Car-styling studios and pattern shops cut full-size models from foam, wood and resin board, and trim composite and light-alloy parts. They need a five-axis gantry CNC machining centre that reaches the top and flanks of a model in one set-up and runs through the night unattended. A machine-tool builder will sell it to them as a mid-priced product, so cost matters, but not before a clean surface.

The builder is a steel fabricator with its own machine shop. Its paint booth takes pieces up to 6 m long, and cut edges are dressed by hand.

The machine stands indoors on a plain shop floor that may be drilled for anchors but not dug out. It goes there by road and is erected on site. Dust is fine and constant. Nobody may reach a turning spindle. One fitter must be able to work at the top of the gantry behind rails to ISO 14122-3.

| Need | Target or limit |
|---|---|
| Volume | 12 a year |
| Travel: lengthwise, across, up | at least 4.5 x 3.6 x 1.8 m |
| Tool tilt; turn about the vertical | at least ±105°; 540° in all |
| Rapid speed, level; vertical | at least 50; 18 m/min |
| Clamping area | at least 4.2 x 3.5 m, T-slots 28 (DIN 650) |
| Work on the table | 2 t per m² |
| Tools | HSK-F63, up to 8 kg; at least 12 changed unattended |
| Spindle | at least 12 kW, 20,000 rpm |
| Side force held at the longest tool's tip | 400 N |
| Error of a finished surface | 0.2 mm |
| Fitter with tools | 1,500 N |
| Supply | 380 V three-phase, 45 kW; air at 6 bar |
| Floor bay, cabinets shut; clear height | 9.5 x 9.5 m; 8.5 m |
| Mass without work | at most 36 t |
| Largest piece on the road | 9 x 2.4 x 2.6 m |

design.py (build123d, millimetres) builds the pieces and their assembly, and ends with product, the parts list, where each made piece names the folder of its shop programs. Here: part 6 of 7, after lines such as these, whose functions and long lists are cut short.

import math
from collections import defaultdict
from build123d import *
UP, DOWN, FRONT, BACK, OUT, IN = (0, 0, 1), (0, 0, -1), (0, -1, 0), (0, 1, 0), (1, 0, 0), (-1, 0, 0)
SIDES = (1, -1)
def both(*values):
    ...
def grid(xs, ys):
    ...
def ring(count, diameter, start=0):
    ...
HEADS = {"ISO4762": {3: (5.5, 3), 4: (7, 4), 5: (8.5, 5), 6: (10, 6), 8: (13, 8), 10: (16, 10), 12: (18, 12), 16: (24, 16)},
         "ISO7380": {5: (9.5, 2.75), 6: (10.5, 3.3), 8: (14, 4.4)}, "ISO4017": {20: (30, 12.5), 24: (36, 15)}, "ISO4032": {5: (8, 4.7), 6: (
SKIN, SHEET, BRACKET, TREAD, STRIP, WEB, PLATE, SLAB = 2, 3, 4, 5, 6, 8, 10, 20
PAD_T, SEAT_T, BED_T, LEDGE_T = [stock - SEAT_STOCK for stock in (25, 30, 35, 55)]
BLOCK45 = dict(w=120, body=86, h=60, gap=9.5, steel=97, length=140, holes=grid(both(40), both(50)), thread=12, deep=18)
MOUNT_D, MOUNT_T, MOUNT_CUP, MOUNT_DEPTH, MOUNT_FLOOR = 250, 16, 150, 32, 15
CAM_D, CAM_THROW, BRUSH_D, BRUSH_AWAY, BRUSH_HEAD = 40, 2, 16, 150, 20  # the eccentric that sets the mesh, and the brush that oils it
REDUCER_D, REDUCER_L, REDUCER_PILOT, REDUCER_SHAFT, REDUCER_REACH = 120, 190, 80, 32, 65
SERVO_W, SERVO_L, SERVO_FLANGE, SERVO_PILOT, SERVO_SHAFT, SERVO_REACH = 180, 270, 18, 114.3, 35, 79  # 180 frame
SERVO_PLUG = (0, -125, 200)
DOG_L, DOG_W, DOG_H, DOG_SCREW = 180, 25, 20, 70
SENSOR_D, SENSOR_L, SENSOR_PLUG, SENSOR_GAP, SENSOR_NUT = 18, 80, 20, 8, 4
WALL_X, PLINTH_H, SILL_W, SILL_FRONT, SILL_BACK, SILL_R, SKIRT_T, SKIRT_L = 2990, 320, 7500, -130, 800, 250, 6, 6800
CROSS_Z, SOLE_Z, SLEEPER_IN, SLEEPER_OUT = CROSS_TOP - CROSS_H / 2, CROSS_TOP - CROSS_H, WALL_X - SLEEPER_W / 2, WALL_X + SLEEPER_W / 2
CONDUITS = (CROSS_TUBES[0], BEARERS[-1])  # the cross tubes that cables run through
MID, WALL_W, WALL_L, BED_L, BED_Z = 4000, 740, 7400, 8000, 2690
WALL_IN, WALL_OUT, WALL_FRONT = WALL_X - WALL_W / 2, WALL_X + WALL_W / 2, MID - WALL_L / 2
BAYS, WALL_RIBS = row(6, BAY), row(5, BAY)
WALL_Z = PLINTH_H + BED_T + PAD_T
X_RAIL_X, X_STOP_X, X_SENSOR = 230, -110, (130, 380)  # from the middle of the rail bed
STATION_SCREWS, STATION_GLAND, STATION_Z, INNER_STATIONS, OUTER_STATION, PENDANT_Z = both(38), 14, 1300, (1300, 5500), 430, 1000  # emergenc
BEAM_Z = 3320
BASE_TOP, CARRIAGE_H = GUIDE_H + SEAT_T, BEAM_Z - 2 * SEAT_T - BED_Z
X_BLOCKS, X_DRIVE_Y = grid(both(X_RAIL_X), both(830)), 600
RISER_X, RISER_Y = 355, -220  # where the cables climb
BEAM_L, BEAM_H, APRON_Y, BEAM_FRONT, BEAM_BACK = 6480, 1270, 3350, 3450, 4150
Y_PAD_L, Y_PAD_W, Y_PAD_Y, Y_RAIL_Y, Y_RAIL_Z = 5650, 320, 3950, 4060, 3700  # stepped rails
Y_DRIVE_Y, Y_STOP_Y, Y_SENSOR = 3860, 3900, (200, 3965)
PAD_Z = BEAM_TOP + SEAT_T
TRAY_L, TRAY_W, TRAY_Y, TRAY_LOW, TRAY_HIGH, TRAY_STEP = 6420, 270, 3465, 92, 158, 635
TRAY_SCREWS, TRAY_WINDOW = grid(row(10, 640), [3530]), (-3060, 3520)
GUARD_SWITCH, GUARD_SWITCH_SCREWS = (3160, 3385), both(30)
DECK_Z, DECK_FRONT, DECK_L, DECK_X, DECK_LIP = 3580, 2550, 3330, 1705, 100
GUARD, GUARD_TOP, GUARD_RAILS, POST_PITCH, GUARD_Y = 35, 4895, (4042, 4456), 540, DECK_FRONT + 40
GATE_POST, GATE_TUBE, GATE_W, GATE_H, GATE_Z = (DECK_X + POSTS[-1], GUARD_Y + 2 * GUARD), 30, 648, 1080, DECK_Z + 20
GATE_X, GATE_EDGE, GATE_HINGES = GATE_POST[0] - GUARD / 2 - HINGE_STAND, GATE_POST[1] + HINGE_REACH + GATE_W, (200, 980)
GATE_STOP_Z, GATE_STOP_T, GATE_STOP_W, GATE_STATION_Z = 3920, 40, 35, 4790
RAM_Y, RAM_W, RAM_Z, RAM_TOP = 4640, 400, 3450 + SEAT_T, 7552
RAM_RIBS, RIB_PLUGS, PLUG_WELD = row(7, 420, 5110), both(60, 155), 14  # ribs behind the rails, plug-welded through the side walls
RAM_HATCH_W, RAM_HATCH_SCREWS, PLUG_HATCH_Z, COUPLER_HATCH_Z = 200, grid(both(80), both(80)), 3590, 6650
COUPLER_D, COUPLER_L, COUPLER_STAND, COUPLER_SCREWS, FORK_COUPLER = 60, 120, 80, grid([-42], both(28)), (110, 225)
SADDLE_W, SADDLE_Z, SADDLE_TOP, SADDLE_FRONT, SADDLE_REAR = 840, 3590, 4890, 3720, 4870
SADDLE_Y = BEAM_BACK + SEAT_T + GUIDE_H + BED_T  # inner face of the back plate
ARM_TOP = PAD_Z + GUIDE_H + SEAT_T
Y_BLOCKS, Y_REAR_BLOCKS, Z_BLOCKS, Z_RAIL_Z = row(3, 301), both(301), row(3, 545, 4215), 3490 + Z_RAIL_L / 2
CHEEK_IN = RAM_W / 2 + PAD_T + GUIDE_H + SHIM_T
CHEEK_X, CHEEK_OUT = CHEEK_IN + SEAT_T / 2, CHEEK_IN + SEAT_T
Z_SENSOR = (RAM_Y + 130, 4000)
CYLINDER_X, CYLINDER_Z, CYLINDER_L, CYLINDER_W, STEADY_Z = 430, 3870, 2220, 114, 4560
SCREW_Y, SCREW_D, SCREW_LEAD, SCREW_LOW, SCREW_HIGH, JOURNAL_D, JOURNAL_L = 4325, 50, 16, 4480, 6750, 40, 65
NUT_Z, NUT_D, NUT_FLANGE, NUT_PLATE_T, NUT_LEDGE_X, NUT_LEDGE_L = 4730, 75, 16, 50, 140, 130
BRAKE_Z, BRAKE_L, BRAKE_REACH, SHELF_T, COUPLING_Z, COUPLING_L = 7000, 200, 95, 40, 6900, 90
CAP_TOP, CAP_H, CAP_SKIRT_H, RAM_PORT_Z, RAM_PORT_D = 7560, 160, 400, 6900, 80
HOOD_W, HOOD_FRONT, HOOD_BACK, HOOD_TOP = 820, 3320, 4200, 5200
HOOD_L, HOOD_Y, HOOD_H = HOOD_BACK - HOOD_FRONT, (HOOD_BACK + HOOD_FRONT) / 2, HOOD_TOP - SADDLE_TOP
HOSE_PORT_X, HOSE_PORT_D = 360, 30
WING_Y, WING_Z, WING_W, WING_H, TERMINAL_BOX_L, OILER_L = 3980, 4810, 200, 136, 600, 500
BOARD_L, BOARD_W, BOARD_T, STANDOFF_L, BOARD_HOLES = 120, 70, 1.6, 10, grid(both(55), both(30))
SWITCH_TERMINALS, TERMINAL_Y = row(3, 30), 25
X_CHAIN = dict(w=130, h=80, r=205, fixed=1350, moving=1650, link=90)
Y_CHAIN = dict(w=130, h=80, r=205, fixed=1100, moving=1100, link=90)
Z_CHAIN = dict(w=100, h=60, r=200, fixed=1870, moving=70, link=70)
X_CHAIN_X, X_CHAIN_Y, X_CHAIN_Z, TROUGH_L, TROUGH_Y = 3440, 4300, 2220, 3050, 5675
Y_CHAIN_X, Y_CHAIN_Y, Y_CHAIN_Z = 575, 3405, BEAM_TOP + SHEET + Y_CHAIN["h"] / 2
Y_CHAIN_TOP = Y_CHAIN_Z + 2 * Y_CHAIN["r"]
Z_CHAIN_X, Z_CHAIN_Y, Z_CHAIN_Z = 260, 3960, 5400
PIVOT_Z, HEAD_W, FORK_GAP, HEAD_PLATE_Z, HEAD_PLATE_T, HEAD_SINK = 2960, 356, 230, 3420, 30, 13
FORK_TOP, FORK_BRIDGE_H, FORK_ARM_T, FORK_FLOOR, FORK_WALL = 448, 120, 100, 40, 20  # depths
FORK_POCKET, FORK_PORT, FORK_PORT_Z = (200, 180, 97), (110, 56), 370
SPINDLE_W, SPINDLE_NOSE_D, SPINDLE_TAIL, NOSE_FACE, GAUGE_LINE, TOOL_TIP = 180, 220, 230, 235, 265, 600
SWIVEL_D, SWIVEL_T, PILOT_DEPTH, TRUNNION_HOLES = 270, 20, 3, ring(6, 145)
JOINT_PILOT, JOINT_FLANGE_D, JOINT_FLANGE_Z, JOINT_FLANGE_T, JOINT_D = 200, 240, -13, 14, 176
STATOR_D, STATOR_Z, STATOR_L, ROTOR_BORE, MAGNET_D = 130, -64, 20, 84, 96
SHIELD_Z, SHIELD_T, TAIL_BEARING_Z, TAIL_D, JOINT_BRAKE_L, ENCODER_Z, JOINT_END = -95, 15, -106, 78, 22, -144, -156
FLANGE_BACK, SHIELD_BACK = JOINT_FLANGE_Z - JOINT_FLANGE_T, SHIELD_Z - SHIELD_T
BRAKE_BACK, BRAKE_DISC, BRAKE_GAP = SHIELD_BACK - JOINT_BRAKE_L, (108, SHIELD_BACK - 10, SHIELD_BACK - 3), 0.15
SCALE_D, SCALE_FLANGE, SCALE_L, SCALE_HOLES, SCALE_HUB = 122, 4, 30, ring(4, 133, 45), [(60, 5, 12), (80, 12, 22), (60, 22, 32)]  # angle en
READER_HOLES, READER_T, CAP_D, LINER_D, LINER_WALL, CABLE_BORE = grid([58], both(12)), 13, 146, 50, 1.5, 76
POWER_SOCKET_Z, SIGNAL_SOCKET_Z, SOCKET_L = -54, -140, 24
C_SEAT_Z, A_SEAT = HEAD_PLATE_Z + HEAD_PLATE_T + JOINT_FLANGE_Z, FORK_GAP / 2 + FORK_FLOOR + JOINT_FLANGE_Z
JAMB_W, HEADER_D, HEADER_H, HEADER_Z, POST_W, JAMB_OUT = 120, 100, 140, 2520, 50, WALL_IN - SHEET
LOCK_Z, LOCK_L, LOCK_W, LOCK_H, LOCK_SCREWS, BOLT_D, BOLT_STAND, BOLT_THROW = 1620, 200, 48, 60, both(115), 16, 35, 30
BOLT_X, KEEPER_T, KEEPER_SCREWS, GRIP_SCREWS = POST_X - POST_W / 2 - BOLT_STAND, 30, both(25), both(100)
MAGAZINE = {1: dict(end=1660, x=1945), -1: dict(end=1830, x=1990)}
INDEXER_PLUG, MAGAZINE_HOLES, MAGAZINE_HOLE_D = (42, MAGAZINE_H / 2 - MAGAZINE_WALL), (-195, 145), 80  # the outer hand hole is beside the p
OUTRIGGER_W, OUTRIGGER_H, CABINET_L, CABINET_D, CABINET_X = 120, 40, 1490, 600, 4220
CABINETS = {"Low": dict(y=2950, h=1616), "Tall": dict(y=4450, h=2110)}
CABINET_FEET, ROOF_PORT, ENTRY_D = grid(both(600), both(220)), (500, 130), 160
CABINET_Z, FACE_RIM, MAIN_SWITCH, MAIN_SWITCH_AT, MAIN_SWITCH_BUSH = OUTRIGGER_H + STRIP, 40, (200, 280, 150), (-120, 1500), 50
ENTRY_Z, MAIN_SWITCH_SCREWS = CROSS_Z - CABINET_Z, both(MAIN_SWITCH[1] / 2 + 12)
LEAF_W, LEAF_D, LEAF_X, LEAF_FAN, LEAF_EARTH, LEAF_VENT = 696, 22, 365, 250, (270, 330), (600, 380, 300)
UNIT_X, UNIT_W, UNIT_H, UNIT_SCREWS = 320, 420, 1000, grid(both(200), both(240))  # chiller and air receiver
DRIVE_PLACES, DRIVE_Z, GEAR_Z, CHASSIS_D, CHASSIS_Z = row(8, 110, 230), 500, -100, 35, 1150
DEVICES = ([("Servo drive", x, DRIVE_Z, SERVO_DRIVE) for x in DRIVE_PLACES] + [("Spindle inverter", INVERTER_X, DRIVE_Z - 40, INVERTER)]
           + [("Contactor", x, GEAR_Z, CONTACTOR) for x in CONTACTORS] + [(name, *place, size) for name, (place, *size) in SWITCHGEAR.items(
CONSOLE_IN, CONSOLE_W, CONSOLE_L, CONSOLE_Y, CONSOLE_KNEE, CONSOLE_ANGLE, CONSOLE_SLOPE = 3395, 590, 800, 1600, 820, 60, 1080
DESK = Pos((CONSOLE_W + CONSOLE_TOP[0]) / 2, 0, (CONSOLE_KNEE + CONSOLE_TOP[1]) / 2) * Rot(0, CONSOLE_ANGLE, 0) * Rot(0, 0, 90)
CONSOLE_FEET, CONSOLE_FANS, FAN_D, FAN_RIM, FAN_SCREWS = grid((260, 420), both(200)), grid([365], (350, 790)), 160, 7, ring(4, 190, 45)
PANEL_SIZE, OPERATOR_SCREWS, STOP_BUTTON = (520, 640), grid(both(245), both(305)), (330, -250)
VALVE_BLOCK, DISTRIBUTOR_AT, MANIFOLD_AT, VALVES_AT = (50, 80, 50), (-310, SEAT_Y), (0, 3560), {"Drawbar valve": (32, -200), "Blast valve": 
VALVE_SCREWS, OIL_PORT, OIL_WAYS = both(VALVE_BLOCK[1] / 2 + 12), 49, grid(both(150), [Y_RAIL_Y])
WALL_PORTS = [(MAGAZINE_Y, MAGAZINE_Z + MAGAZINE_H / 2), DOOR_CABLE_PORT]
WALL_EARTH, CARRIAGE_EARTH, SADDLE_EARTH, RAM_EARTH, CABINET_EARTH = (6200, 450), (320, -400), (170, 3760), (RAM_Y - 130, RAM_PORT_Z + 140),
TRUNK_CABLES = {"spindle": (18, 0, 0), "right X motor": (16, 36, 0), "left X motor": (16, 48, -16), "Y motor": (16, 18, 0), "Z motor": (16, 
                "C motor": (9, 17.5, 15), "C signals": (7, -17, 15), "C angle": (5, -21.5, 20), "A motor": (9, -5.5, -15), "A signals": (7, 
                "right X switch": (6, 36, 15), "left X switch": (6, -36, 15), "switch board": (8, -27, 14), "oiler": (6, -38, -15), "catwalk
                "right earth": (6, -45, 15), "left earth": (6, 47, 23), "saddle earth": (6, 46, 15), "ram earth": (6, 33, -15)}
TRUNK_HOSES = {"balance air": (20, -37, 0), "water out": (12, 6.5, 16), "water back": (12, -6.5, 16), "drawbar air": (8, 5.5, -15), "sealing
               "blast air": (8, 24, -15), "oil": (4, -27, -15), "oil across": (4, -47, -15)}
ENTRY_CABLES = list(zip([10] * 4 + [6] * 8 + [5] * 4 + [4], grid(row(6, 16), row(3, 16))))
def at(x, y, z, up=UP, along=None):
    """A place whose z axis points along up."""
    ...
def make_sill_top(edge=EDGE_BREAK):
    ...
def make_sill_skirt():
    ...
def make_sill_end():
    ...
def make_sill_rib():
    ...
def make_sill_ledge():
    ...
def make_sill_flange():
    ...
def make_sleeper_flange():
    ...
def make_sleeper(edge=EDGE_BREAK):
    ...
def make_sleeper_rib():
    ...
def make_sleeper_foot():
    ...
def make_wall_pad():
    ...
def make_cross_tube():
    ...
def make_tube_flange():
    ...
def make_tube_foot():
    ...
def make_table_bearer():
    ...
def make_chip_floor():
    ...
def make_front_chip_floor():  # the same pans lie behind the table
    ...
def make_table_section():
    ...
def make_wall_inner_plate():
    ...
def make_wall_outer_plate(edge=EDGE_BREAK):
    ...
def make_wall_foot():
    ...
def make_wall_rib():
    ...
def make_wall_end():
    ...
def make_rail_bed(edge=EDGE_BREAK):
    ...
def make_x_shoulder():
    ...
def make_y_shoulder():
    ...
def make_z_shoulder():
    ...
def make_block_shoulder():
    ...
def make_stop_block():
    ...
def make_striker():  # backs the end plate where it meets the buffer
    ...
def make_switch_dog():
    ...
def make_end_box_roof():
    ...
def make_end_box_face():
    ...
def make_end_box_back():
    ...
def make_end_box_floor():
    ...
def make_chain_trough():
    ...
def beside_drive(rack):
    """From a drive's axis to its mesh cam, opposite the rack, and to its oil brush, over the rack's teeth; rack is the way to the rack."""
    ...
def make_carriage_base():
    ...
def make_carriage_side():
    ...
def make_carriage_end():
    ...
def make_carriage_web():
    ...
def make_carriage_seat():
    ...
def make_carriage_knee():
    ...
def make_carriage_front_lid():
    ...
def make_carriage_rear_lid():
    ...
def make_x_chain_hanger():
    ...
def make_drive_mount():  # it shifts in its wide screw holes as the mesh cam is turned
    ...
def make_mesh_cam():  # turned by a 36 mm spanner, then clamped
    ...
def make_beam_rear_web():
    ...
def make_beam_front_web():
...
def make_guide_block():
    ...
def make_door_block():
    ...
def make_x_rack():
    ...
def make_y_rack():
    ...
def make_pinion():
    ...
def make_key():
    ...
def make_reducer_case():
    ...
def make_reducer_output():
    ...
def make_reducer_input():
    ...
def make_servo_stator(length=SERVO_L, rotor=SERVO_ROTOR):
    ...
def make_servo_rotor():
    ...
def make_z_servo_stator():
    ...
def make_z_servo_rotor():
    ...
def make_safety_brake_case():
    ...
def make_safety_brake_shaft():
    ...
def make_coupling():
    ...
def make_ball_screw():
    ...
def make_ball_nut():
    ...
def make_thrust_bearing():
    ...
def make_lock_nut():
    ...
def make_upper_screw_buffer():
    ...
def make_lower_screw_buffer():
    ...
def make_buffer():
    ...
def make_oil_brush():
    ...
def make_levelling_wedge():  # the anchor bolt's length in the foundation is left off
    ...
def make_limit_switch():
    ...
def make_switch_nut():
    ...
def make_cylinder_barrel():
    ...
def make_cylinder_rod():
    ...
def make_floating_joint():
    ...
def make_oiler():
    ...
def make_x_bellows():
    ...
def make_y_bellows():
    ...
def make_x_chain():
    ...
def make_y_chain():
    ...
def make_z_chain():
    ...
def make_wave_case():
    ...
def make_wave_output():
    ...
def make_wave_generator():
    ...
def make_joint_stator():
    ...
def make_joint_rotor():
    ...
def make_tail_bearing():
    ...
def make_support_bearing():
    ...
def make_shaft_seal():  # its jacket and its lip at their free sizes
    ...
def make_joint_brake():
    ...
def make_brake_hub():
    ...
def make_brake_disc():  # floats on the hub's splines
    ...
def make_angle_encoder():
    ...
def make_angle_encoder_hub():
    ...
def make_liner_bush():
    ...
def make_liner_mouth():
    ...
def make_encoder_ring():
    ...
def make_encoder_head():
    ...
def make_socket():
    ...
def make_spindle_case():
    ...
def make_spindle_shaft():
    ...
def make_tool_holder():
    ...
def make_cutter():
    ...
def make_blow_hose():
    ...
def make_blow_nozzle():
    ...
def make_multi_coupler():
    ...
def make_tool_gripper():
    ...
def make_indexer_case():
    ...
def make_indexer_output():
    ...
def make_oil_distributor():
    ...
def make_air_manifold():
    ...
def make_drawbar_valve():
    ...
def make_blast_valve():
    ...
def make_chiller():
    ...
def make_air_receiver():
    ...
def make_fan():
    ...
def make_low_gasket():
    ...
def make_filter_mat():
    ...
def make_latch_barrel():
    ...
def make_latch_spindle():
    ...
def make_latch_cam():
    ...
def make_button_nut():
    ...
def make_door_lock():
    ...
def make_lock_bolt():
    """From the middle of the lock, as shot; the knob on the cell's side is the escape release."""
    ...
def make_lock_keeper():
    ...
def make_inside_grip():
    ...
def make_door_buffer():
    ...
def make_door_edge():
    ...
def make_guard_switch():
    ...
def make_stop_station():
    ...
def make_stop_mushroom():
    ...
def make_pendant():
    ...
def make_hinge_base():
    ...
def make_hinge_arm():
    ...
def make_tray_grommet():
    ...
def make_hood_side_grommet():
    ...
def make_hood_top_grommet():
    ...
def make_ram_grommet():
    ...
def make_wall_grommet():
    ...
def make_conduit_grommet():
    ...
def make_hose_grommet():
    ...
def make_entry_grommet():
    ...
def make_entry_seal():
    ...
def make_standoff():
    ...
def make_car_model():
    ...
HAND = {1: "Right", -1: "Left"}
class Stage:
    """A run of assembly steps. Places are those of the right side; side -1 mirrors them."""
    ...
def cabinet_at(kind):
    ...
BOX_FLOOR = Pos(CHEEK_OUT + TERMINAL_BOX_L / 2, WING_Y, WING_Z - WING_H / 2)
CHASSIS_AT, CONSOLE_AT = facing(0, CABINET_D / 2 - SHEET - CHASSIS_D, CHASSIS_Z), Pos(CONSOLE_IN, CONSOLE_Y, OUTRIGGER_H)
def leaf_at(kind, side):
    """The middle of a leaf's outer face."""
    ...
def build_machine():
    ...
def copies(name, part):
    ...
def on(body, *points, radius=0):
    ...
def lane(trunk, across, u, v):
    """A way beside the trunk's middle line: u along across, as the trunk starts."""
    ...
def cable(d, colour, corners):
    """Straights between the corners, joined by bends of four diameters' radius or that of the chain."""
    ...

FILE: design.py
def lay_cables():
    tall, low, console = Stage("frame", cabinet_at("Tall")), Stage("frame", cabinet_at("Low")), Stage("frame", CONSOLE_AT)
    chassis, desk, box, cables = tall.within(CHASSIS_AT), console.within(DESK), Stage("saddle", BOX_FLOOR), []
    used = defaultdict(int)

    def lay(d, colour, *parts):
        cables.append(cable(d, colour, [corner for part in parts for corner in part]))

    def terminal(name, index=0):
        """The next free terminal on a device's face, and a point before it."""
        x, z, (w, h, depth) = [one[1:] for one in DEVICES if one[0] == name][index]
        column, line = divmod(used[name, index], int(0.7 * h // 22))
        used[name, index] += 1
        x, z = x + (0, 18, -18, 36)[column], z + 0.35 * h - 22 * line
        return on("frame", chassis.point(x, z, depth), chassis.point(x, z, 350 + 14 * line))

    # The trunk: cabinet roof, X chain, left carriage, beam end, tray, Y chain, hood
    port_x, port_y, roof = tall.point(*ROOF_PORT, CABINETS["Tall"]["h"])
    x_turn, x_top, riser, riser_y, beam_way = X_CHAIN_Y + X_CHAIN["fixed"] + X_CHAIN["r"], X_CHAIN_Z + 2 * X_CHAIN["r"], WALL_X + RISER_X, MID + RISER_Y, 4330
    y_turn, z_turn = Y_CHAIN_X + Y_CHAIN["fixed"] + Y_CHAIN["r"], Z_CHAIN_Z + Z_CHAIN["fixed"] + Z_CHAIN["r"]
    to_chain = on("frame", (port_x - 220, port_y, roof - 180), (port_x, port_y, roof - 180), (port_x, port_y, roof + 150), (port_x + 200, port_y, roof + 150), (port_x + 400, port_y, X_CHAIN_Z))
    to_carriage = (to_chain + on("frame", (-X_CHAIN_X, port_y, X_CHAIN_Z)) + on("frame", (-X_CHAIN_X, x_turn, X_CHAIN_Z), radius=X_CHAIN["r"])
                   + on("bridge", (-X_CHAIN_X, x_turn, x_top), radius=X_CHAIN["r"]) + on("bridge", (-X_CHAIN_X, riser_y, x_top), (-X_CHAIN_X, riser_y, BED_Z + 210)))
    to_beam = to_carriage + on("bridge", (-riser, riser_y, BEAM_Z - 170), (-riser, riser_y, beam_way), (TRAY_WINDOW[0], riser_y, beam_way))
    to_tray = to_beam + on("bridge", (*TRAY_WINDOW, beam_way), (*TRAY_WINDOW, Y_CHAIN_Z), (-500, TRAY_WINDOW[1], Y_CHAIN_Z))
    to_hood = to_tray + on("bridge", (200, Y_CHAIN_Y, Y_CHAIN_Z)) + on("bridge", (y_turn, Y_CHAIN_Y, Y_CHAIN_Z), radius=Y_CHAIN["r"]) + on("saddle", (y_turn, Y_CHAIN_Y, Y_CHAIN_TOP), radius=Y_CHAIN["r"])

    def in_hood(x):
        return to_hood + on("saddle", (x, Y_CHAIN_Y, Y_CHAIN_TOP))

    def to_ram(side):
        x, down = side * Z_CHAIN_X, Z_CHAIN_Y + 2 * Z_CHAIN["r"]
        return (in_hood(x) + on("saddle", (x, Z_CHAIN_Y, Y_CHAIN_TOP)) + on("saddle", (x, Z_CHAIN_Y, z_turn), radius=Z_CHAIN["r"])
                + on("ram", (x, down, z_turn), radius=Z_CHAIN["r"]) + on("ram", (x, down, RAM_PORT_Z + 140)))

    def in_ram(side):
        x = side * (Z_CHAIN_X + 30)
        return to_ram(side) + on("ram", (x, RAM_Y - 190, RAM_PORT_Z), (x, RAM_Y, RAM_PORT_Z), (side * 70, RAM_Y, RAM_PORT_Z))

    def trunk(name, way):
        return lane(way, BACK, *{**TRUNK_CABLES, **TRUNK_HOSES}[name][1:])

    def wire(name, colour, source, way, *rest):
        lay(TRUNK_CABLES[name][0], colour, source, trunk(name, way), *rest)

    def across(y):
        return on("bridge", (riser, riser_y + y, beam_way), (riser, riser_y + y, BEAM_Z - 200))

    head = HEADS["ISO7380"][8][1]
    plug_z, plug_y = MOUNT_FLOOR - MOUNT_DEPTH + REDUCER_L + SERVO_PLUG[2], SERVO_PLUG[1] + 20
    sensor_top = DOG_H + SENSOR_GAP + SENSOR_L + SENSOR_PLUG
    for index, side in enumerate(SIDES):
        carriage = Stage("bridge", Pos(WALL_X, MID, BED_Z), side)
        motor = [(290, 150, 350), (290, 350, 350), (200, X_DRIVE_Y + plug_y, BASE_TOP + plug_z), (35, X_DRIVE_Y + plug_y, BASE_TOP + plug_z)]
        switch = [(290, 150, 260), (290, X_SENSOR[1], 260), (*X_SENSOR, 260), (*X_SENSOR, sensor_top)]
        earth = [(*CARRIAGE_EARTH, BASE_TOP + z) for z in (120, head)]
        for name, colour, source, y, tail in (("X motor", "orange", ("Servo drive", index), 0, motor), ("X switch", "grey", ("Controller",), 15, switch), ("earth", "green", ("Earth bar",), -15, earth)):
            wire(f"{HAND[side].lower()} {name}", colour, terminal(*source), to_beam if side > 0 else to_carriage, across(y) * (side > 0), on("bridge", *[carriage.point(*p) for p in tail]))
        (x, y), (brush_x, brush_y) = DISTRIBUTOR_AT, beside_drive(OUT)[1]
        lay(4, "white", on("bridge", *[carriage.point(*p) for p in ((x, y - 20, BASE_TOP + VALVE_BLOCK[2]), (x, y - 20, 330), (-130, 150, 330), (-130, X_DRIVE_Y + brush_y, 330),
                                                                   (brush_x, X_DRIVE_Y + brush_y, 330), (brush_x, X_DRIVE_Y + brush_y, BASE_TOP + BRUSH_HEAD))]))
        feed = trunk("oil across", to_beam)[len(to_carriage):]
        if side > 0:
            lay(4, "white", on("bridge", *[(-WALL_X - x, MID + y + 20, BED_Z + BASE_TOP + z) for z in (VALVE_BLOCK[2], 200)]), feed, across(-30),
                on("bridge", *[carriage.point(x, y, BASE_TOP + z) for z in (200, VALVE_BLOCK[2])]))
        for u, v in X_BLOCKS:
            lane_y = y + math.copysign(20, v) + u / 40
            lay(4, "white", on("bridge", *[carriage.point(*p) for p in ((x + VALVE_BLOCK[0] / 2, lane_y, BASE_TOP + 25), (u, lane_y, BASE_TOP + 25), (u, lane_y, OIL_PORT),
                                                                       (u, v - math.copysign(BLOCK45["length"] / 2, v), OIL_PORT))]))
    wire("Y motor", "orange", terminal("Servo drive", 2), in_hood(150), on("saddle", *[(x, Y_DRIVE_Y + plug_y, ARM_TOP + plug_z) for x in (150, 35)]))
    z_plug = (SCREW_Y + plug_y, BRAKE_Z + BRAKE_L + SERVO_PLUG[2])
    wire("Z motor", "black", terminal("Servo drive", 3), to_ram(-1), on("ram", (-140, z_plug[0], RAM_PORT_Z + 140), (-140, *z_plug), (-35, *z_plug)))
    wire("Z brake", "black", terminal("Safety relay"), to_ram(1), on("ram", (SERVO_W / 2 - 2, SCREW_Y, RAM_PORT_Z + 140)))

    # Catwalk: the isolating switch gathers both gates' switches and stop stations
    wire("catwalk", "grey", terminal("Safety relay"), to_tray, on("bridge", (2950, TRAY_WINDOW[1], Y_CHAIN_Z), *[(GUARD_SWITCH[0] - x, GUARD_SWITCH[1], Y_CHAIN_Z) for x in (100, 28)]))
    for side in SIDES:
        (post_x, post_y), under, hole = GATE_POST, DECK_Z - 35, DECK_Z + PLATE + 40
        to_switch = [(GATE_X, APRON_Y + 120, Y_CHAIN_Z), (GATE_X, APRON_Y + 120, GATE_STOP_Z), (GATE_X, GATE_EDGE + sensor_top - DOG_H, GATE_STOP_Z)]
        to_station = [(GATE_X - 15, APRON_Y + 95, Y_CHAIN_Z), (GATE_X - 15, APRON_Y + 95, under), (GATE_X - 15, post_y + 50, under), (post_x + 65, post_y + 50, under),
                      (post_x + 65, post_y + 50, hole), (post_x, post_y + 50, hole), (post_x, post_y - 11, hole), (post_x, post_y - 11, GATE_STATION_Z),
                      (post_x, post_y + GUARD / 2 - PLATE, GATE_STATION_Z)]
        for k, way in enumerate((to_switch, to_station)):
            x, y = GUARD_SWITCH[0] + side * (5 + 10 * k), TRAY_Y + TRAY_W / 2 - 15 - 6 * k
            lay(4, "white", on("bridge", (x, GUARD_SWITCH[1] + 21, Y_CHAIN_Z), (x, y, Y_CHAIN_Z), (side * way[0][0], y, Y_CHAIN_Z), *[(side * p[0], *p[1:]) for p in way]))

    # On the saddle: switch board, earth and oil
    def to_board(x, y, dy, dz):
        return on("saddle", (CHEEK_OUT + 60, WING_Y + dy, WING_Z + dz), box.point(x, y, WING_H / 2 + dz), box.point(x, y, SHEET + STANDOFF_L + BOARD_T))

    wire("switch board", "grey", terminal("Controller"), in_hood(180), on("saddle", (170, WING_Y + 12, Y_CHAIN_TOP - 60), (170, WING_Y + 12, WING_Z)), to_board(0, TERMINAL_Y, 12, 0))
    lay(5, "grey", on("saddle", (*Y_SENSOR, PAD_Z + sensor_top), (*Y_SENSOR, WING_Z - 10)), to_board(SWITCH_TERMINALS[0], -TERMINAL_Y, -15, -10))
    beside, over = CHEEK_OUT + 50, SADDLE_TOP + 30
    lay(5, "grey", on("saddle", (RAM_W / 2 + sensor_top, *Z_SENSOR), (beside, *Z_SENSOR), (beside, SADDLE_REAR - 20, Z_SENSOR[1] + 100), (beside, SADDLE_REAR - 20, over),
                      (beside - 20, SADDLE_Y + 140, over), (250, SADDLE_Y - 20, over), (250, SADDLE_Y - 20, WING_Z + 15), (250, WING_Y, WING_Z + 15)), to_board(SWITCH_TERMINALS[1], -TERMINAL_Y, 0, 15))
    wire("oiler", "grey", terminal("Controller"), in_hood(-170), on("saddle", (-170, WING_Y, Y_CHAIN_TOP - 60), (-170, WING_Y, WING_Z), (-CHEEK_OUT, WING_Y, WING_Z)))
    lay(5, "grey", on("saddle", (-CHEEK_OUT, WING_Y + 5, WING_Z - 18)), to_board(SWITCH_TERMINALS[2], -TERMINAL_Y, 5, -18))

    wire("saddle earth", "green", terminal("Earth bar"), in_hood(SADDLE_EARTH[0]), on("saddle", *[(*SADDLE_EARTH, z) for z in (Y_CHAIN_TOP, ARM_TOP + head)]))
    wire("ram earth", "green", terminal("Earth bar"), to_ram(1), on("ram", *[(x, *RAM_EARTH) for x in (Z_CHAIN_X, RAM_W / 2 + head)]))

    block_end, z_port, y_port, rear_port = BLOCK45["length"] / 2, RAM_W / 2 + PAD_T + OIL_PORT, PAD_Z + OIL_PORT, BEAM_BACK + SEAT_T + OIL_PORT
    oil = [on("saddle", (-120, WING_Y + 60, WING_Z), (-120, SCREW_Y, WING_Z), (-100, SCREW_Y, NUT_Z + NUT_FLANGE / 2), (-55, SCREW_Y, NUT_Z + NUT_FLANGE / 2)),
           on("saddle", *[(-190, WING_Y + 22, z) for z in (WING_Z, Y_CHAIN_TOP - 60)]) + trunk("oil", in_hood(-190))[len(to_carriage):][::-1]
           + on("bridge", *[(-WALL_X - DISTRIBUTOR_AT[0], MID + DISTRIBUTOR_AT[1], BED_Z + BASE_TOP + z) for z in (200, VALVE_BLOCK[2])])]
    brush_x, brush_y = beside_drive(FRONT)[1]
    oil.append(on("saddle", *[(brush_x, Y_DRIVE_Y + brush_y, z) for z in (WING_Z, ARM_TOP + BRUSH_HEAD)]))
    for side in SIDES:
        for k, block in enumerate(Z_BLOCKS):
            high, drop, port = WING_Z + 48 + 6 * k, RAM_Y - 86 + 8 * k, block + block_end
            down = [(RAM_Y, high)] if block == Z_BLOCKS[-1] else [(drop, high), (drop, port + 40), (RAM_Y, port + 40)]
            oil.append(on("saddle", *[(x, WING_Y + 150 + 6 * side, high) for x in (-220, side * z_port)], *[(side * z_port, y, z) for y, z in down + [(RAM_Y, port)]]))
        oil.append(on("saddle", *[(6 * side - 230, SADDLE_Y + 16, z) for z in (WING_Z, Y_RAIL_Z + 600)], *[(6 * side - 140, y, Y_RAIL_Z + 450) for y in (SADDLE_Y + 16, rear_port)],
                      *[(side * x, rear_port, Y_RAIL_Z) for x in (140, Y_REAR_BLOCKS[0] - block_end)]))
    for x, (way, y) in zip(Y_BLOCKS, OIL_WAYS[::-1] + OIL_WAYS[:1]):
        drop = way + math.copysign(5, x - way)
        oil.append(on("saddle", (-200, y, WING_Z + x / 30), (drop, y, WING_Z + x / 30), (drop, y, y_port), (x - math.copysign(block_end, x - way), y, y_port)))
    for (y, z), line in zip(ring(17, 48, -40), oil):
        lay(4, "white", on("saddle", *[(x, WING_Y + y, WING_Z + z) for x in (-CHEEK_OUT, 40 - CHEEK_IN)]), line)

    def hose(name, source, k, way, *rest):
        """Out of the low cabinet's entry and up behind the tall one, so that no water passes through the switchgear."""
        (d, u, v), x, z = TRUNK_HOSES[name], 14 * k, ENTRY_Z - 30
        outside = low.point(x, CABINET_D / 2 + 120 + 14 * k, z)
        lay(d, "blue", source, on("frame", low.point(x, 0, z), outside, *[(outside[0], port_y + u, high) for high in (outside[2], X_CHAIN_Z - 200)]), trunk(name, way)[len(to_chain) - 1:], *rest)

    def outlet(unit, k, z=400):
        return on("frame", *[low.point(x, 0, z + 28 * k) for x in (unit - math.copysign(UNIT_W / 2, unit), 14 * k)])

    def valve_port(name, y, high):
        return on("frame", *[low.within(Pos(*VALVES_AT[name], VALVE_BLOCK[2])).point(0, y, z) for z in (0, high)])

    # Air: shop line, balance and valves
    manifold = Stage("saddle", Pos(*MANIFOLD_AT, SADDLE_TOP + TREAD))
    lay(16, "blue", outlet(-UNIT_X, 3.4), on("frame", *[low.point(48, y, ENTRY_Z - 30) for y in (0, 500)], low.point(400, 560, 10), low.point(800, 560, 10), *[low.point(x, 560, 9 - CABINET_Z) for x in (1000, 1300)]))
    hose("balance air", outlet(-UNIT_X, 2), 2, in_hood(0), on("saddle", (*MANIFOLD_AT, Y_CHAIN_TOP), manifold.point(0, 0, VALVE_BLOCK[2])))
    for k, name in enumerate(VALVES_AT):
        lay(8, "blue", outlet(-UNIT_X, -k), valve_port(name, 0, 150)[::-1])
    for side in SIDES:
        drop, inlet = side * (CYLINDER_X + 130), CYLINDER_Z + 25
        lay(16, "blue", on("saddle", *[manifold.point(side * x, 0, 22) for x in (VALVE_BLOCK[0] / 2, HOSE_PORT_X)], *[(side * HOSE_PORT_X, HOOD_BACK + y, HOOD_TOP - HOOD_H / 2) for y in (-200, 100)],
                           (drop, RAM_Y, SADDLE_TOP - 100), (drop, RAM_Y, inlet), (side * (CYLINDER_X + CYLINDER_W / 2), RAM_Y, inlet)))

    # The head's bundle hangs free from the coupler in the ram's top: C twists it over 3 m, 120 degrees a metre. It passes through the hollow C axis to the coupler
    # in the rear fork arm. From there the spindle's own tails lie in a loose loop round the trunnion: A twists them over 1 m, 120 degrees a metre.
    def in_head(body, *points, radius=0):
        return on(body, *[(x, RAM_Y + y, PIVOT_Z + z) for x, y, z in points], radius=radius)

    hung, (fork_x, fork_z), fork_y, loop = RAM_Y + RAM_W / 2 - COUPLER_STAND, FORK_COUPLER, FORK_GAP / 2 + FORK_FLOOR + COUPLER_STAND, 112
    neck = (on("ram", *[(0, y, COUPLER_HATCH_Z - COUPLER_L / 2 - z) for y, z in ((hung, 0), (hung, 55), (RAM_Y, 175))])
            + in_head("fork", (0, 0, RAM_RIBS[0] - PIVOT_Z - 200), (0, 0, FORK_PORT_Z)))
    to_fork = neck + in_head("fork", (0, fork_y, FORK_PORT_Z), (-fork_x, fork_y, FORK_PORT_Z), radius=54.5) + in_head("fork", (-fork_x, fork_y, fork_z + COUPLER_L / 2))
    tail = (in_head("fork", (-fork_x, fork_y, fork_z - COUPLER_L / 2)) + in_head("fork", (-fork_x, fork_y, -loop), (loop, fork_y, -loop), radius=loop - 4)
            + in_head("fork", (loop, fork_y + 25, loop + 30), (0, fork_y + 30, loop + 30), (0, fork_y + 30, 0), radius=55) + in_head("spindle", (0, SPINDLE_W / 2 - PILOT_DEPTH - 1, 0)))
    places = dict(zip(("water out", "drawbar air", "water back", "sealing air", "blast air", "A motor", "A signals", "A angle"), ring(8, 31)), spindle=(0, 0))

    def to_coupler(name):
        return lane(on("ram", *[(0, hung, COUPLER_HATCH_Z + COUPLER_L / 2 + z) for z in (90, 0)]), OUT, *places[name])

    wire("spindle", "black", terminal("Spindle inverter"), in_ram(1), to_coupler("spindle"))
    for name, k, source in (("water out", 0.6, outlet(UNIT_X, 0.6)), ("water back", -0.4, outlet(UNIT_X, -0.4)), ("sealing air", -3, outlet(-UNIT_X, -3)),
                            ("drawbar air", -1.4, valve_port("Drawbar valve", 22, 70)), ("blast air", -2.2, valve_port("Blast valve", 22, 70))):
        hose(name, source, k, in_ram(1), to_coupler(name))
    for name, d in (("spindle", 18), ("water out", 10), ("water back", 10), ("drawbar air", 8), ("sealing air", 6), ("blast air", 8)):
        for way in (to_fork, tail):
            lay(d, "blue" if name in TRUNK_HOSES else "black", lane(way, OUT, *places[name]))
    down_ram = in_ram(-1) + on("ram", (-70, RAM_Y, RAM_RIBS[0] - 50))
    for name, tip, z in (("motor", JOINT_D / 2 + SOCKET_L, POWER_SOCKET_Z), ("signals", CAP_D / 2 + SOCKET_L, SIGNAL_SOCKET_Z), ("angle", SCALE_D / 2, JOINT_END - SCALE_L / 2)):
        wire("C " + name, "black", terminal("Servo drive", 4), down_ram, on("ram", (0, RAM_Y - tip - 55, RAM_Z + 220), (0, RAM_Y - tip - 55, C_SEAT_Z - z), (0, RAM_Y - tip, C_SEAT_Z - z)))
        wire("A " + name, "black", terminal("Servo drive", 5), in_ram(-1), to_coupler("A " + name))
        y = A_SEAT - FLANGE_BACK + SCALE_L - 8 if name == "angle" else z - A_SEAT
        lay(TRUNK_CABLES["A " + name][0], "black", lane(neck + in_head("fork", (0, math.copysign(120, y), FORK_PORT_Z)), OUT, *places["A " + name]), in_head("fork", (0, y, FORK_PORT_Z), (0, y, tip)))

    for joint in (Stage("ram", at(0, RAM_Y, C_SEAT_Z, DOWN)), Stage("fork", at(0, RAM_Y - A_SEAT, PIVOT_Z, BACK, IN))):
        plug = (0, CAP_D / 2 - 7, SIGNAL_SOCKET_Z)
        for lead in (((0, JOINT_D / 2 - 7, POWER_SOCKET_Z), (0, 62, POWER_SOCKET_Z), (0, 54, STATOR_Z + 7)), (plug, (-25, 54, SIGNAL_SOCKET_Z - 6), (-25, 54, BRAKE_BACK)),
                     (plug, (36, 48, SIGNAL_SOCKET_Z), (56, 17, SIGNAL_SOCKET_Z))):
            lay(2.5, "black", on(joint.body, *[joint.point(*p) for p in lead]))

    # Along the floor and through the cross tubes: carousels, door locks, stop stations, earth and console
    free_holes = list(ENTRY_CABLES)

    def lead_out(d, colour, source, *rest):
        """A cable that leaves the tall cabinet by the next free hole of its size in the entry seal."""
        x, z = free_holes.pop([size for size, place in free_holes].index(d))[1]
        lay(d, colour, source, on("frame", *[tall.point(x, y, ENTRY_Z + z) for y in (0, CABINET_D / 2 + 300 + x)]), *rest)

    def cross(y, k, to=SLEEPER_OUT + 100):
        return on("frame", *[(x, y + 10 * k, CROSS_Z) for x in (-SLEEPER_OUT - 140, to)])

    for index, side in enumerate(SIDES):
        def by_wall(*points):
            return on("frame", *[(side * x, y, z) for x, y, z in points])

        def into_wall(y, k):
            return cross(CONDUITS[1], k) * (side > 0) + by_wall(*[(x, y + 10 * k, z) for x, z in ((SLEEPER_OUT + 100, CROSS_Z), (SLEEPER_OUT + 100, duct), (WALL_X, duct))])

        def to_station(x, y):
            return by_wall((WALL_X, y, duct), (WALL_X, y, STATION_Z), (x, y, STATION_Z))

        (arm_y, arm_z), (port, high), duct = *WALL_PORTS, 900
        lead_out(10, "orange", terminal("Servo drive", 6 + index), into_wall(MID + BAYS[-1], 1.5),
                 by_wall((WALL_X, arm_y, duct), (WALL_X, arm_y, arm_z), (MAGAZINE[side]["x"] + INDEXER_PLUG[0], arm_y, arm_z)))
        lead_out(6, "grey", terminal("Safety relay"), into_wall(MID + BAYS[-2], -0.5),
                 by_wall((WALL_X, port, duct), (WALL_X, port, high), (WALL_IN - 60, port, high), (WALL_IN - 60, 130, high), (BOLT_X, 130, high), (BOLT_X, 130, HEADER_Z - 60),
                         (BOLT_X, POST_W / 2, HEADER_Z - 200), (BOLT_X, POST_W / 2, LOCK_Z + LOCK_L / 2)))
        stations = [*grid([WALL_IN + PLATE], INNER_STATIONS[::-1]), (WALL_OUT - PLATE, OUTER_STATION)]
        lead_out(6, "grey", terminal("Safety relay"), into_wall(MID + BAYS[-2], -1.5), to_station(stations[0][0], stations[0][1] + 3))
        for (x0, y0), (x1, y1) in zip(stations, stations[1:]):
            lay(6, "grey", to_station(x0, y0 - 3)[::-1], to_station(x1, y1 + 3))
        lead_out(6, "green", terminal("Earth bar"), cross(CONDUITS[1], 0.5) * (side > 0),
                 by_wall(*[(x, WALL_EARTH[0], z) for x, z in ((SLEEPER_OUT + 100, CROSS_Z), (SLEEPER_OUT + 100, WALL_EARTH[1]), (WALL_OUT + head, WALL_EARTH[1]))]))
    for k, d, source, (x, y), depth in ((-1, 10, "Controller", (0, 0), 60), (1, 6, "Safety relay", STOP_BUTTON, 45)):
        lead_out(d, "grey", terminal(source), cross(CONDUITS[0], k, WALL_X + 10 * k),
                 on("frame", *[(u, CONSOLE_Y + 10 * k, CROSS_Z) for u in (WALL_X + 10 * k, SLEEPER_OUT + 100)], desk.point(x, y, -depth - 120), desk.point(x, y, -depth)))
    lay(8, "black", on("frame", *[desk.point(-60, 0, -z) for z in (60, 180)],
                       *[(WALL_OUT + 16, y, z) for y, z in ((CONSOLE_Y, PENDANT_Z), (CONSOLE_Y, WALL_Z + 80), (OUTER_STATION, WALL_Z + 80), (OUTER_STATION, PENDANT_Z - 95))]))
    lay(5, "grey", on("frame", *[desk.point(200, STOP_BUTTON[1], -z) for z in (60, 110)], *[desk.point(STOP_BUTTON[0] - 6, STOP_BUTTON[1], -z) for z in (110, 45)]))
    for k, ((x, z), side) in enumerate((place, side) for place in CONSOLE_FANS for side in SIDES):
        lay(4, "black", on("frame", *[desk.point(side * 150, -200 + 20 * k, -d) for d in (60, 120)], *[console.point(x, side * (CONSOLE_L / 2 - y), z + 75) for y in (120, 50)]))

    # In the cabinets
    (y, z), wall = MAIN_SWITCH_AT, -CABINET_L / 2
    gland = wall - MAIN_SWITCH[2] / 2
    lay(36, "black", on("frame", tall.point(gland, y, z - MAIN_SWITCH[1] / 2), tall.point(gland, y, 20 - CABINET_Z), tall.point(gland - 700, y, 20 - CABINET_Z)))
    for (u, v), (d, colour, name) in zip(ring(4, 26), [(12, "black", "Main breaker")] * 3 + [(9, "green", "Earth bar")]):
        lay(d, colour, on("frame", *[tall.point(wall + x, y + u, z + v) for x in (12, 110)]), terminal(name)[::-1])
    mains = [("Main breaker",), ("Line filter",), ("Contactor", 0), ("Contactor", 1), ("Branch breakers",)]
    drives = [("Servo drive", k) for k in range(len(DRIVE_PLACES))]
    links = [(a, b, 12) for a, b in [*zip(mains, mains[1:]), (mains[1], ("Service breakers",))] for phase in range(3)]
    links += [(("Drive breakers",), drive, 12 if drive[1] < 4 else 8) for drive in drives] + [(a, b, 10) for a, b in zip(drives, drives[1:])]
    for source, targets, d in (("Branch breakers", [("Spindle inverter",), ("Drive breakers",)], 20), ("Service breakers", [("Power supply",)], 8), ("Power supply", [("Fuse module",)], 10),
                               ("Fuse module", [("Controller",), ("Safety relay",), drives[-1]], 8), ("Fuse module", [("Standstill monitor",)], 6),
                               ("Servo drive", [("Braking resistor",)], 12), ("Spindle inverter", [("Spindle resistor",), ("Standstill monitor",)], 12),
                               ("Safety relay", [*mains[2:4], drives[0], ("Spindle inverter",), ("Standstill monitor",), ("Controller",)], 6), ("Controller", [drives[-1], ("Spindle inverter",)], 6)):
        links += [((source,), target, d) for target in targets]
    for a, b, d in links:
        lay(d, "black", terminal(*a), terminal(*b)[::-1])
    for name in ("Line filter", "Spindle inverter", "Servo drive"):
        lay(9, "green", terminal("Earth bar"), terminal(name)[::-1])

    def next_door(k):
        return on("frame", *[low.point(12 * k, y, ENTRY_Z + 20) for y in (CABINET_D / 2 + 300, 0)])

    lead_out(10, "black", terminal("Service breakers"), next_door(2.9), outlet(UNIT_X, 2.5, 730)[::-1])
    for k, unit in ((3.6, UNIT_X), (-2.5, -UNIT_X)):
        lead_out(5, "grey", terminal("Controller"), next_door(k), outlet(unit, k, 760)[::-1])
    for k, name in zip(both(1.5), VALVES_AT):
        lead_out(5, "grey", terminal("Controller"), next_door(k), valve_port(name, -22, 110)[::-1])
    for kind, cabinet, feed in (("Tall", tall, lay), ("Low", low, lead_out)):
        def from_leaf(side, x, y, z):
            """From a point inside the leaf, in a hanging loop past its hinges."""
            place, body = leaf_at(kind, side)
            leaf = cabinet.within(place)
            return on(body, leaf.point(x, y, z), leaf.point(x, y, z - 50)) + on("frame", leaf.point(290, y - 90, -180), leaf.point(290, y + 40, -280))

        fans = [from_leaf(side, FAN_D / 2 - 5, CABINETS[kind]["h"] / 2 - LEAF_FAN, -50) for side in SIDES]
        stud = on("frame", *[cabinet.point(*CABINET_EARTH, z) for z in (ENTRY_Z + 20, HEADS["ISO7380"][6][1])])
        feed(4, "black", terminal("Fuse module"), (next_door(0.5) + on("frame", low.point(0, 0, 1200))) * (kind == "Low"), fans[0][::-1])
        lay(4, "black", fans[0], fans[1][::-1])
        feed(6, "green", terminal("Earth bar"), next_door(4.2) * (kind == "Low"), stud)
        for side in SIDES:
            lay(4, "green", from_leaf(side, *LEAF_EARTH, -12), terminal("Earth bar")[::-1] if kind == "Tall" else on("frame", low.point(*CABINET_EARTH, UNIT_H + 150)) + stud[1:])
    return cables


if __name__ == "__main__":
    order, tool, loads = build_machine()
    assembly = Compound(children=[
        *copies("Sill top", make_sill_top()),  # Sill top
        *copies("Sill skirt", make_sill_skirt()),  # Sill skirt
        *copies("Sill rib", make_sill_rib()),  # Sill rib
        *copies("Sill end", make_sill_end()),  # Sill end
        *copies("Sill flange", make_sill_flange()),  # Sill flange

        *copies("Sill ledge", make_sill_ledge()),  # Sill ledge
        *copies("Door track", make_door_track()),  # Door track
        *copies("Sleeper", make_sleeper()),  # Sleeper
        *copies("Sleeper rib", make_sleeper_rib()),  # Sleeper rib
        *copies("Sleeper foot", make_sleeper_foot()),  # Sleeper foot
        *copies("Sleeper flange", make_sleeper_flange()),  # Sleeper flange
        *copies("Wall pad", make_wall_pad()),  # Wall pad
        *copies("Conduit grommet", make_conduit_grommet()),  # Conduit grommet
        *copies("Levelling wedge", make_levelling_wedge()),  # Levelling wedge
        *copies("Console outrigger", make_console_outrigger()),  # Console outrigger
        *copies("Outrigger tab", make_outrigger_tab()),  # Outrigger tab
        *copies("Cabinet outrigger", make_cabinet_outrigger()),  # Cabinet outrigger
        *copies("Cross tube", make_cross_tube()),  # Cross tube
        *copies("Tube flange", make_tube_flange()),  # Tube flange
        *copies("Tube foot", make_tube_foot()),  # Tube foot
        *copies("Table bearer", make_table_bearer()),  # Table bearer
        *copies("Table section", make_table_section()),  # Table section
        *copies("Chip floor", make_chip_floor()),  # Chip floor
        *copies("Front chip floor", make_front_chip_floor()),  # Front chip floor
        *copies("Wall foot", make_wall_foot()),  # Wall foot
        *copies("Wall inner plate", make_wall_inner_plate()),  # Wall inner plate
        *copies("Wall rib", make_wall_rib()),  # Wall rib
        *copies("Wall end", make_wall_end()),  # Wall end
        *copies("Wall outer plate", make_wall_outer_plate()),  # Wall outer plate
        *copies("Rail bed", make_rail_bed()),  # Rail bed
        *copies("X shoulder", make_x_shoulder()),  # X shoulder
        *copies("Wall grommet", make_wall_grommet()),  # Wall grommet
        *copies("Stop station", make_stop_station()),  # Stop station
        *copies("Stop mushroom", make_stop_mushroom()),  # Stop mushroom
        *copies("Pendant", make_pendant()),  # Pendant
        *copies("Pendant mushroom", make_stop_mushroom()),  # Pendant mushroom
        *copies("X rail", make_x_rail()),  # X rail
        *copies("Guide block", make_guide_block()),  # Guide block
        *copies("X rack", make_x_rack()),  # X rack
        *copies("Switch dog", make_switch_dog()),  # Switch dog
        *copies("Stop block", make_stop_block()),  # Stop block
        *copies("Buffer", make_buffer()),  # Buffer
        *copies("Carriage base", make_carriage_base()),  # Carriage base
        *copies("Carriage side", make_carriage_side()),  # Carriage side
        *copies("Carriage end", make_carriage_end()),  # Carriage end
        *copies("Striker", make_striker()),  # Striker
        *copies("Block shoulder", make_block_shoulder()),  # Block shoulder
        *copies("Carriage web", make_carriage_web()),  # Carriage web
        *copies("Carriage seat", make_carriage_seat()),  # Carriage seat
        *copies("Carriage knee", make_carriage_knee()),  # Carriage knee
        *copies("Limit switch", make_limit_switch()),  # Limit switch
        *copies("Switch nut", make_switch_nut()),  # Switch nut
        *copies("Oil distributor", make_oil_distributor()),  # Oil distributor
        *copies("Drive mount", make_drive_mount()),  # Drive mount
        *copies("Reducer case", make_reducer_case()),  # Reducer case
        *copies("Reducer output", make_reducer_output()),  # Reducer output
        *copies("Reducer input", make_reducer_input()),  # Reducer input
        *copies("Key", make_key()),  # Key
        *copies("Pinion", make_pinion()),  # Pinion
        *copies("Mesh cam", make_mesh_cam()),  # Mesh cam
        *copies("Oil brush", make_oil_brush()),  # Oil brush
        *copies("Servo stator", make_servo_stator()),  # Servo stator
        *copies("Servo rotor", make_servo_rotor()),  # Servo rotor
        *copies("Carriage front lid", make_carriage_front_lid()),  # Carriage front lid
        *copies("Carriage rear lid", make_carriage_rear_lid()),  # Carriage rear lid
        *copies("Beam rear web", make_beam_rear_web()),  # Beam rear web
        *copies("Beam diaphragm", make_beam_diaphragm()),  # Beam diaphragm
        *copies("Beam front web", make_beam_front_web()),  # Beam front web
        *copies("Beam top", make_beam_top()),  # Beam top
        *copies("Beam divider", make_beam_divider()),  # Beam divider
        *copies("Beam apron", make_beam_apron()),  # Beam apron
        *copies("Beam ledge", make_beam_ledge()),  # Beam ledge
        *copies("Tray gusset", make_tray_gusset()),  # Tray gusset
        *copies("Beam soffit", make_beam_soffit()),  # Beam soffit
        *copies("Upper rail pad", make_upper_rail_pad()),  # Upper rail pad
        *copies("Lower rail pad", make_lower_rail_pad()),  # Lower rail pad
        *copies("Y shoulder", make_y_shoulder()),  # Y shoulder
        *copies("Catwalk arm", make_catwalk_arm()),  # Catwalk arm
        *copies("Beam end", make_beam_end()),  # Beam end
        *copies("Beam foot", make_beam_foot()),  # Beam foot
        *copies("Gate stop", make_gate_stop()),  # Gate stop
        *copies("Y rail", make_y_rail()),  # Y rail
        *copies("Y rack", make_y_rack()),  # Y rack
        *copies("Beam end cover", make_beam_end_cover()),  # Beam end cover
        *copies("End cover lid", make_end_cover_lid()),  # End cover lid
        *copies("High tray", make_high_tray()),  # High tray
        *copies("Low tray", make_low_tray()),  # Low tray
        *copies("Tray grommet", make_tray_grommet()),  # Tray grommet
        *copies("Guard switch", make_guard_switch()),  # Guard switch
        *copies("Right deck", make_right_deck()),  # Right deck
        *copies("Guardrail foot", make_guardrail_foot()),  # Guardrail foot
        *copies("Guardrail post", make_guardrail_post()),  # Guardrail post
        *copies("Guardrail bar", make_guardrail_bar()),  # Guardrail bar
        *copies("Gate post", make_gate_post()),  # Gate post
        *copies("Gate hinge base", make_hinge_base()),  # Gate hinge base
        *copies("Gate hinge arm", make_hinge_arm()),  # Gate hinge arm
        *copies("Gate stile", make_gate_stile()),  # Gate stile
        *copies("Gate bar", make_gate_bar()),  # Gate bar
        *copies("Gate toe board", make_gate_toe_board()),  # Gate toe board
        *copies("Gate switch", make_limit_switch()),  # Gate switch
        *copies("Left deck", make_left_deck()),  # Left deck
        *copies("Saddle back", make_saddle_back()),  # Saddle back
        *copies("Saddle arm", make_saddle_arm()),  # Saddle arm
        *copies("Nut ledge", make_nut_ledge()),  # Nut ledge
        *copies("Saddle cheek", make_saddle_cheek()),  # Saddle cheek
        *copies("Cylinder shelf", make_cylinder_shelf()),  # Cylinder shelf
        *copies("Cylinder steady", make_cylinder_steady()),  # Cylinder steady
        *copies("Saddle end", make_saddle_end()),  # Saddle end
        *copies("Saddle tie", make_saddle_tie()),  # Saddle tie
        *copies("Ram tube", make_ram_tube()),  # Ram tube
        *copies("Ram rib", make_ram_rib()),  # Ram rib
        *copies("Ram foot", make_ram_foot()),  # Ram foot
        *copies("Upper screw pad", make_upper_screw_pad()),  # Upper screw pad
        *copies("Lower screw pad", make_lower_screw_pad()),  # Lower screw pad
        *copies("Ram rail pad", make_ram_rail_pad()),  # Ram rail pad
        *copies("Z shoulder", make_z_shoulder()),  # Z shoulder
        *copies("Z rail", make_z_rail()),  # Z rail
        *copies("Plug hatch", make_plug_hatch()),  # Plug hatch
        *copies("Coupler hatch", make_coupler_hatch()),  # Coupler hatch
        *copies("Multi coupler", make_multi_coupler()),  # Multi coupler
        *copies("Ball screw", make_ball_screw()),  # Ball screw
        *copies("Ball nut", make_ball_nut()),  # Ball nut
        *copies("Nut plate", make_nut_plate()),  # Nut plate
        *copies("Upper screw buffer", make_upper_screw_buffer()),  # Upper screw buffer
        *copies("Bearing cap", make_bearing_cap()),  # Bearing cap
        *copies("Thrust bearing", make_thrust_bearing()),  # Thrust bearing
        *copies("Lock nut", make_lock_nut()),  # Lock nut
        *copies("Screw housing", make_screw_housing()),  # Screw housing
        *copies("Lower screw buffer", make_lower_screw_buffer()),  # Lower screw buffer
        *copies("Coupling", make_coupling()),  # Coupling
        *copies("Brake shelf", make_brake_shelf()),  # Brake shelf
        *copies("Safety brake case", make_safety_brake_case()),  # Safety brake case
        *copies("Safety brake shaft", make_safety_brake_shaft()),  # Safety brake shaft
        *copies("Z servo stator", make_z_servo_stator()),  # Z servo stator
        *copies("Z servo rotor", make_z_servo_rotor()),  # Z servo rotor
        *copies("Fitting pad", make_fitting_pad()),  # Fitting pad
        *copies("Cap skirt", make_cap_skirt()),  # Cap skirt
        *copies("Ram cap", make_ram_cap()),  # Ram cap
        *copies("Ram grommet", make_ram_grommet()),  # Ram grommet
        *copies("Head plate", make_head_plate()),  # Head plate
        *copies("Joint housing", make_joint_housing()),  # Joint housing
        *copies("Joint stator", make_joint_stator()),  # Joint stator
        *copies("Wave case", make_wave_case()),  # Wave case
        *copies("Wave output", make_wave_output()),  # Wave output
        *copies("Wave generator", make_wave_generator()),  # Wave generator
        *copies("Rotor shaft", make_rotor_shaft()),  # Rotor shaft
        *copies("Joint rotor", make_joint_rotor()),  # Joint rotor
        *copies("Tail bearing", make_tail_bearing()),  # Tail bearing
        *copies("End shield", make_end_shield()),  # End shield
        *copies("Brake hub", make_brake_hub()),  # Brake hub
        *copies("Joint brake", make_joint_brake()),  # Joint brake
        *copies("Brake disc", make_brake_disc()),  # Brake disc
        *copies("Encoder ring", make_encoder_ring()),  # Encoder ring
        *copies("Encoder head", make_encoder_head()),  # Encoder head
        *copies("Joint cap", make_joint_cap()),  # Joint cap
        *copies("Socket", make_socket()),  # Socket
        *copies("Signal socket", make_socket()),  # Signal socket
        *copies("Liner bush", make_liner_bush()),  # Liner bush
        *copies("Liner flange", make_liner_flange()),  # Liner flange
        *copies("Cable liner", make_cable_liner()),  # Cable liner
        *copies("Angle encoder", make_angle_encoder()),  # Angle encoder
        *copies("Angle encoder hub", make_angle_encoder_hub()),  # Angle encoder hub
        *copies("Liner mouth", make_liner_mouth()),  # Liner mouth
        *copies("Floating joint", make_floating_joint()),  # Floating joint
        *copies("Cylinder barrel", make_cylinder_barrel()),  # Cylinder barrel
        *copies("Cylinder rod", make_cylinder_rod()),  # Cylinder rod
        *copies("Fork bridge", make_fork_bridge()),  # Fork bridge
        *copies("Fork lid", make_fork_lid()),  # Fork lid
        *copies("Fork arm", make_fork_arm()),  # Fork arm
        *copies("Swivel plate", make_swivel_plate()),  # Swivel plate
        *copies("Spindle case", make_spindle_case()),  # Spindle case
        *copies("Spindle shaft", make_spindle_shaft()),  # Spindle shaft
        *copies("Trunnion", make_trunnion()),  # Trunnion
        *copies("Support housing", make_support_housing()),  # Support housing
        *copies("Shaft seal", make_shaft_seal()),  # Shaft seal
        *copies("Support bearing", make_support_bearing()),  # Support bearing
        *copies("Arm cover", make_arm_cover()),  # Arm cover
        *copies("Hub cap", make_hub_cap()),  # Hub cap
        *copies("Blow hose", make_blow_hose()),  # Blow hose
        *copies("Blow nozzle", make_blow_nozzle()),  # Blow nozzle
        *copies("Tool holder", make_tool_holder()),  # Tool holder
        *copies("Cutter", make_cutter()),  # Cutter
        *copies("Terminal box", make_terminal_box()),  # Terminal box
        *copies("Terminal box root", make_terminal_box_root()),  # Terminal box root
        *copies("Terminal box end", make_terminal_box_end()),  # Terminal box end
        *copies("Oiler", make_oiler()),  # Oiler
        *copies("Standoff", make_standoff()),  # Standoff
        *copies("Switch board", make_switch_board()),  # Switch board
        *copies("Terminal box lid", make_terminal_box_lid()),  # Terminal box lid
        *copies("Hood floor", make_hood_floor()),  # Hood floor
        *copies("Air manifold", make_air_manifold()),  # Air manifold
        *copies("Hood", make_hood()),  # Hood
        *copies("Hood right side", make_hood_right_side()),  # Hood right side
        *copies("Z chain socket", make_z_chain_socket()),  # Z chain socket
        *copies("Hood left side", make_hood_left_side()),  # Hood left side
        *copies("Y chain socket", make_y_chain_socket()),  # Y chain socket
        *copies("Socket gusset", make_socket_gusset()),  # Socket gusset
        *copies("Hose grommet", make_hose_grommet()),  # Hose grommet
        *copies("Hood side grommet", make_hood_side_grommet()),  # Hood side grommet
        *copies("Hood top grommet", make_hood_top_grommet()),  # Hood top grommet
        *copies("Hood lid", make_hood_lid()),  # Hood lid
        *copies("Chain trough", make_chain_trough()),  # Chain trough
        *copies("X chain hanger", make_x_chain_hanger()),  # X chain hanger
        *copies("X chain", make_x_chain()),  # X chain
        *copies("Y chain", make_y_chain()),  # Y chain
        *copies("Z chain hanger", make_z_chain_hanger()),  # Z chain hanger
        *copies("Z chain", make_z_chain()),  # Z chain
        *copies("X bellows", make_x_bellows()),  # X bellows
        *copies("End box roof", make_end_box_roof()),  # End box roof
        *copies("End box back", make_end_box_back()),  # End box back
        *copies("End box floor", make_end_box_floor()),  # End box floor
        *copies("End box face", make_end_box_face()),  # End box face
        *copies("Y bellows", make_y_bellows()),  # Y bellows
        *copies("Car model", make_car_model()),  # Car model
        *copies("Right magazine arm", make_right_magazine_arm()),  # Right magazine arm
        *copies("Magazine flange", make_magazine_flange()),  # Magazine flange
        *copies("Indexer case", make_indexer_case()),  # Indexer case
        *copies("Indexer output", make_indexer_output()),  # Indexer output
        *copies("Carousel hub", make_carousel_hub()),  # Carousel hub
        *copies("Carousel disc", make_carousel_disc()),  # Carousel disc
        *copies("Tool gripper", make_tool_gripper()),  # Tool gripper
        *copies("Left magazine arm", make_left_magazine_arm()),  # Left magazine arm
        *copies("Right wall front", make_right_wall_front()),  # Right wall front
        *copies("Hatch strip", make_hatch_strip()),  # Hatch strip
        *copies("Wall front lid", make_wall_front_lid()),  # Wall front lid
        *copies("Jamb", make_jamb()),  # Jamb
        *copies("Hatch", make_hatch()),  # Hatch
        *copies("Left wall front", make_left_wall_front()),  # Left wall front
        *copies("Header", make_header()),  # Header
        *copies("Guide fin", make_guide_fin()),  # Guide fin
        *copies("Door post", make_door_post()),  # Door post
        *copies("Post foot", make_post_foot()),  # Post foot
        *copies("Header splice", make_header_splice()),  # Header splice
        *copies("Fixed panel", make_fixed_panel()),  # Fixed panel
        *copies("Rear panel", make_rear_panel()),  # Rear panel
        *copies("Rear rail", make_rear_rail()),  # Rear rail
        *copies("Door rail", make_door_rail()),  # Door rail
        *copies("Door block", make_door_block()),  # Door block
        *copies("Door stop", make_door_stop()),  # Door stop
        *copies("Door buffer", make_door_buffer()),  # Door buffer
        *copies("Right door", make_right_door()),  # Right door
        *copies("Door foot", make_door_foot()),  # Door foot
        *copies("Door rib", make_door_rib()),  # Door rib
        *copies("Door stile", make_door_stile()),  # Door stile
        *copies("Keeper plate", make_keeper_plate()),  # Keeper plate
        *copies("Handle strip", make_handle_strip()),  # Handle strip
        *copies("Shoe bracket", make_shoe_bracket()),  # Shoe bracket
        *copies("Window pane", make_window_pane()),  # Window pane
        *copies("Window frame", make_window_frame()),  # Window frame
        *copies("Door handle", make_door_handle()),  # Door handle
        *copies("Guide shoe", make_guide_shoe()),  # Guide shoe
        *copies("Lock keeper", make_lock_keeper()),  # Lock keeper
        *copies("Inside grip", make_inside_grip()),  # Inside grip
        *copies("Door edge", make_door_edge()),  # Door edge
        *copies("Lock bolt", make_lock_bolt()),  # Lock bolt
        *copies("Door lock", make_door_lock()),  # Door lock
        *copies("Left door", make_left_door()),  # Left door
        *copies("Cabinet floor", make_cabinet_floor()),  # Cabinet floor
        *copies("Low cabinet", make_low_cabinet()),  # Low cabinet
        *copies("Low face frame", make_low_face_frame()),  # Low face frame
        *copies("Low roof", make_low_roof()),  # Low roof
        *copies("Entry grommet", make_entry_grommet()),  # Entry grommet
        *copies("Drawbar valve", make_drawbar_valve()),  # Drawbar valve
        *copies("Blast valve", make_blast_valve()),  # Blast valve
        *copies("Chiller", make_chiller()),  # Chiller
        *copies("Air receiver", make_air_receiver()),  # Air receiver
        *copies("Low leaf", make_low_leaf()),  # Low leaf
        *copies("Low gasket", make_low_gasket()),  # Low gasket
        *copies("Filter mat", make_filter_mat()),  # Filter mat
        *copies("Fan", make_fan()),  # Fan
        *copies("Latch spindle", make_latch_spindle()),  # Latch spindle
        *copies("Latch barrel", make_latch_barrel()),  # Latch barrel
        *copies("Button nut", make_button_nut()),  # Button nut
        *copies("Latch cam", make_latch_cam()),  # Latch cam
        *copies("Leaf hinge base", make_hinge_base()),  # Leaf hinge base
        *copies("Leaf hinge arm", make_hinge_arm()),  # Leaf hinge arm
        *copies("Tall cabinet", make_tall_cabinet()),  # Tall cabinet
        *copies("Chassis", make_chassis()),  # Chassis
        *copies("Tall face frame", make_tall_face_frame()),  # Tall face frame
        *copies("Tall roof", make_tall_roof()),  # Tall roof
        *copies("Entry seal", make_entry_seal()),  # Entry seal
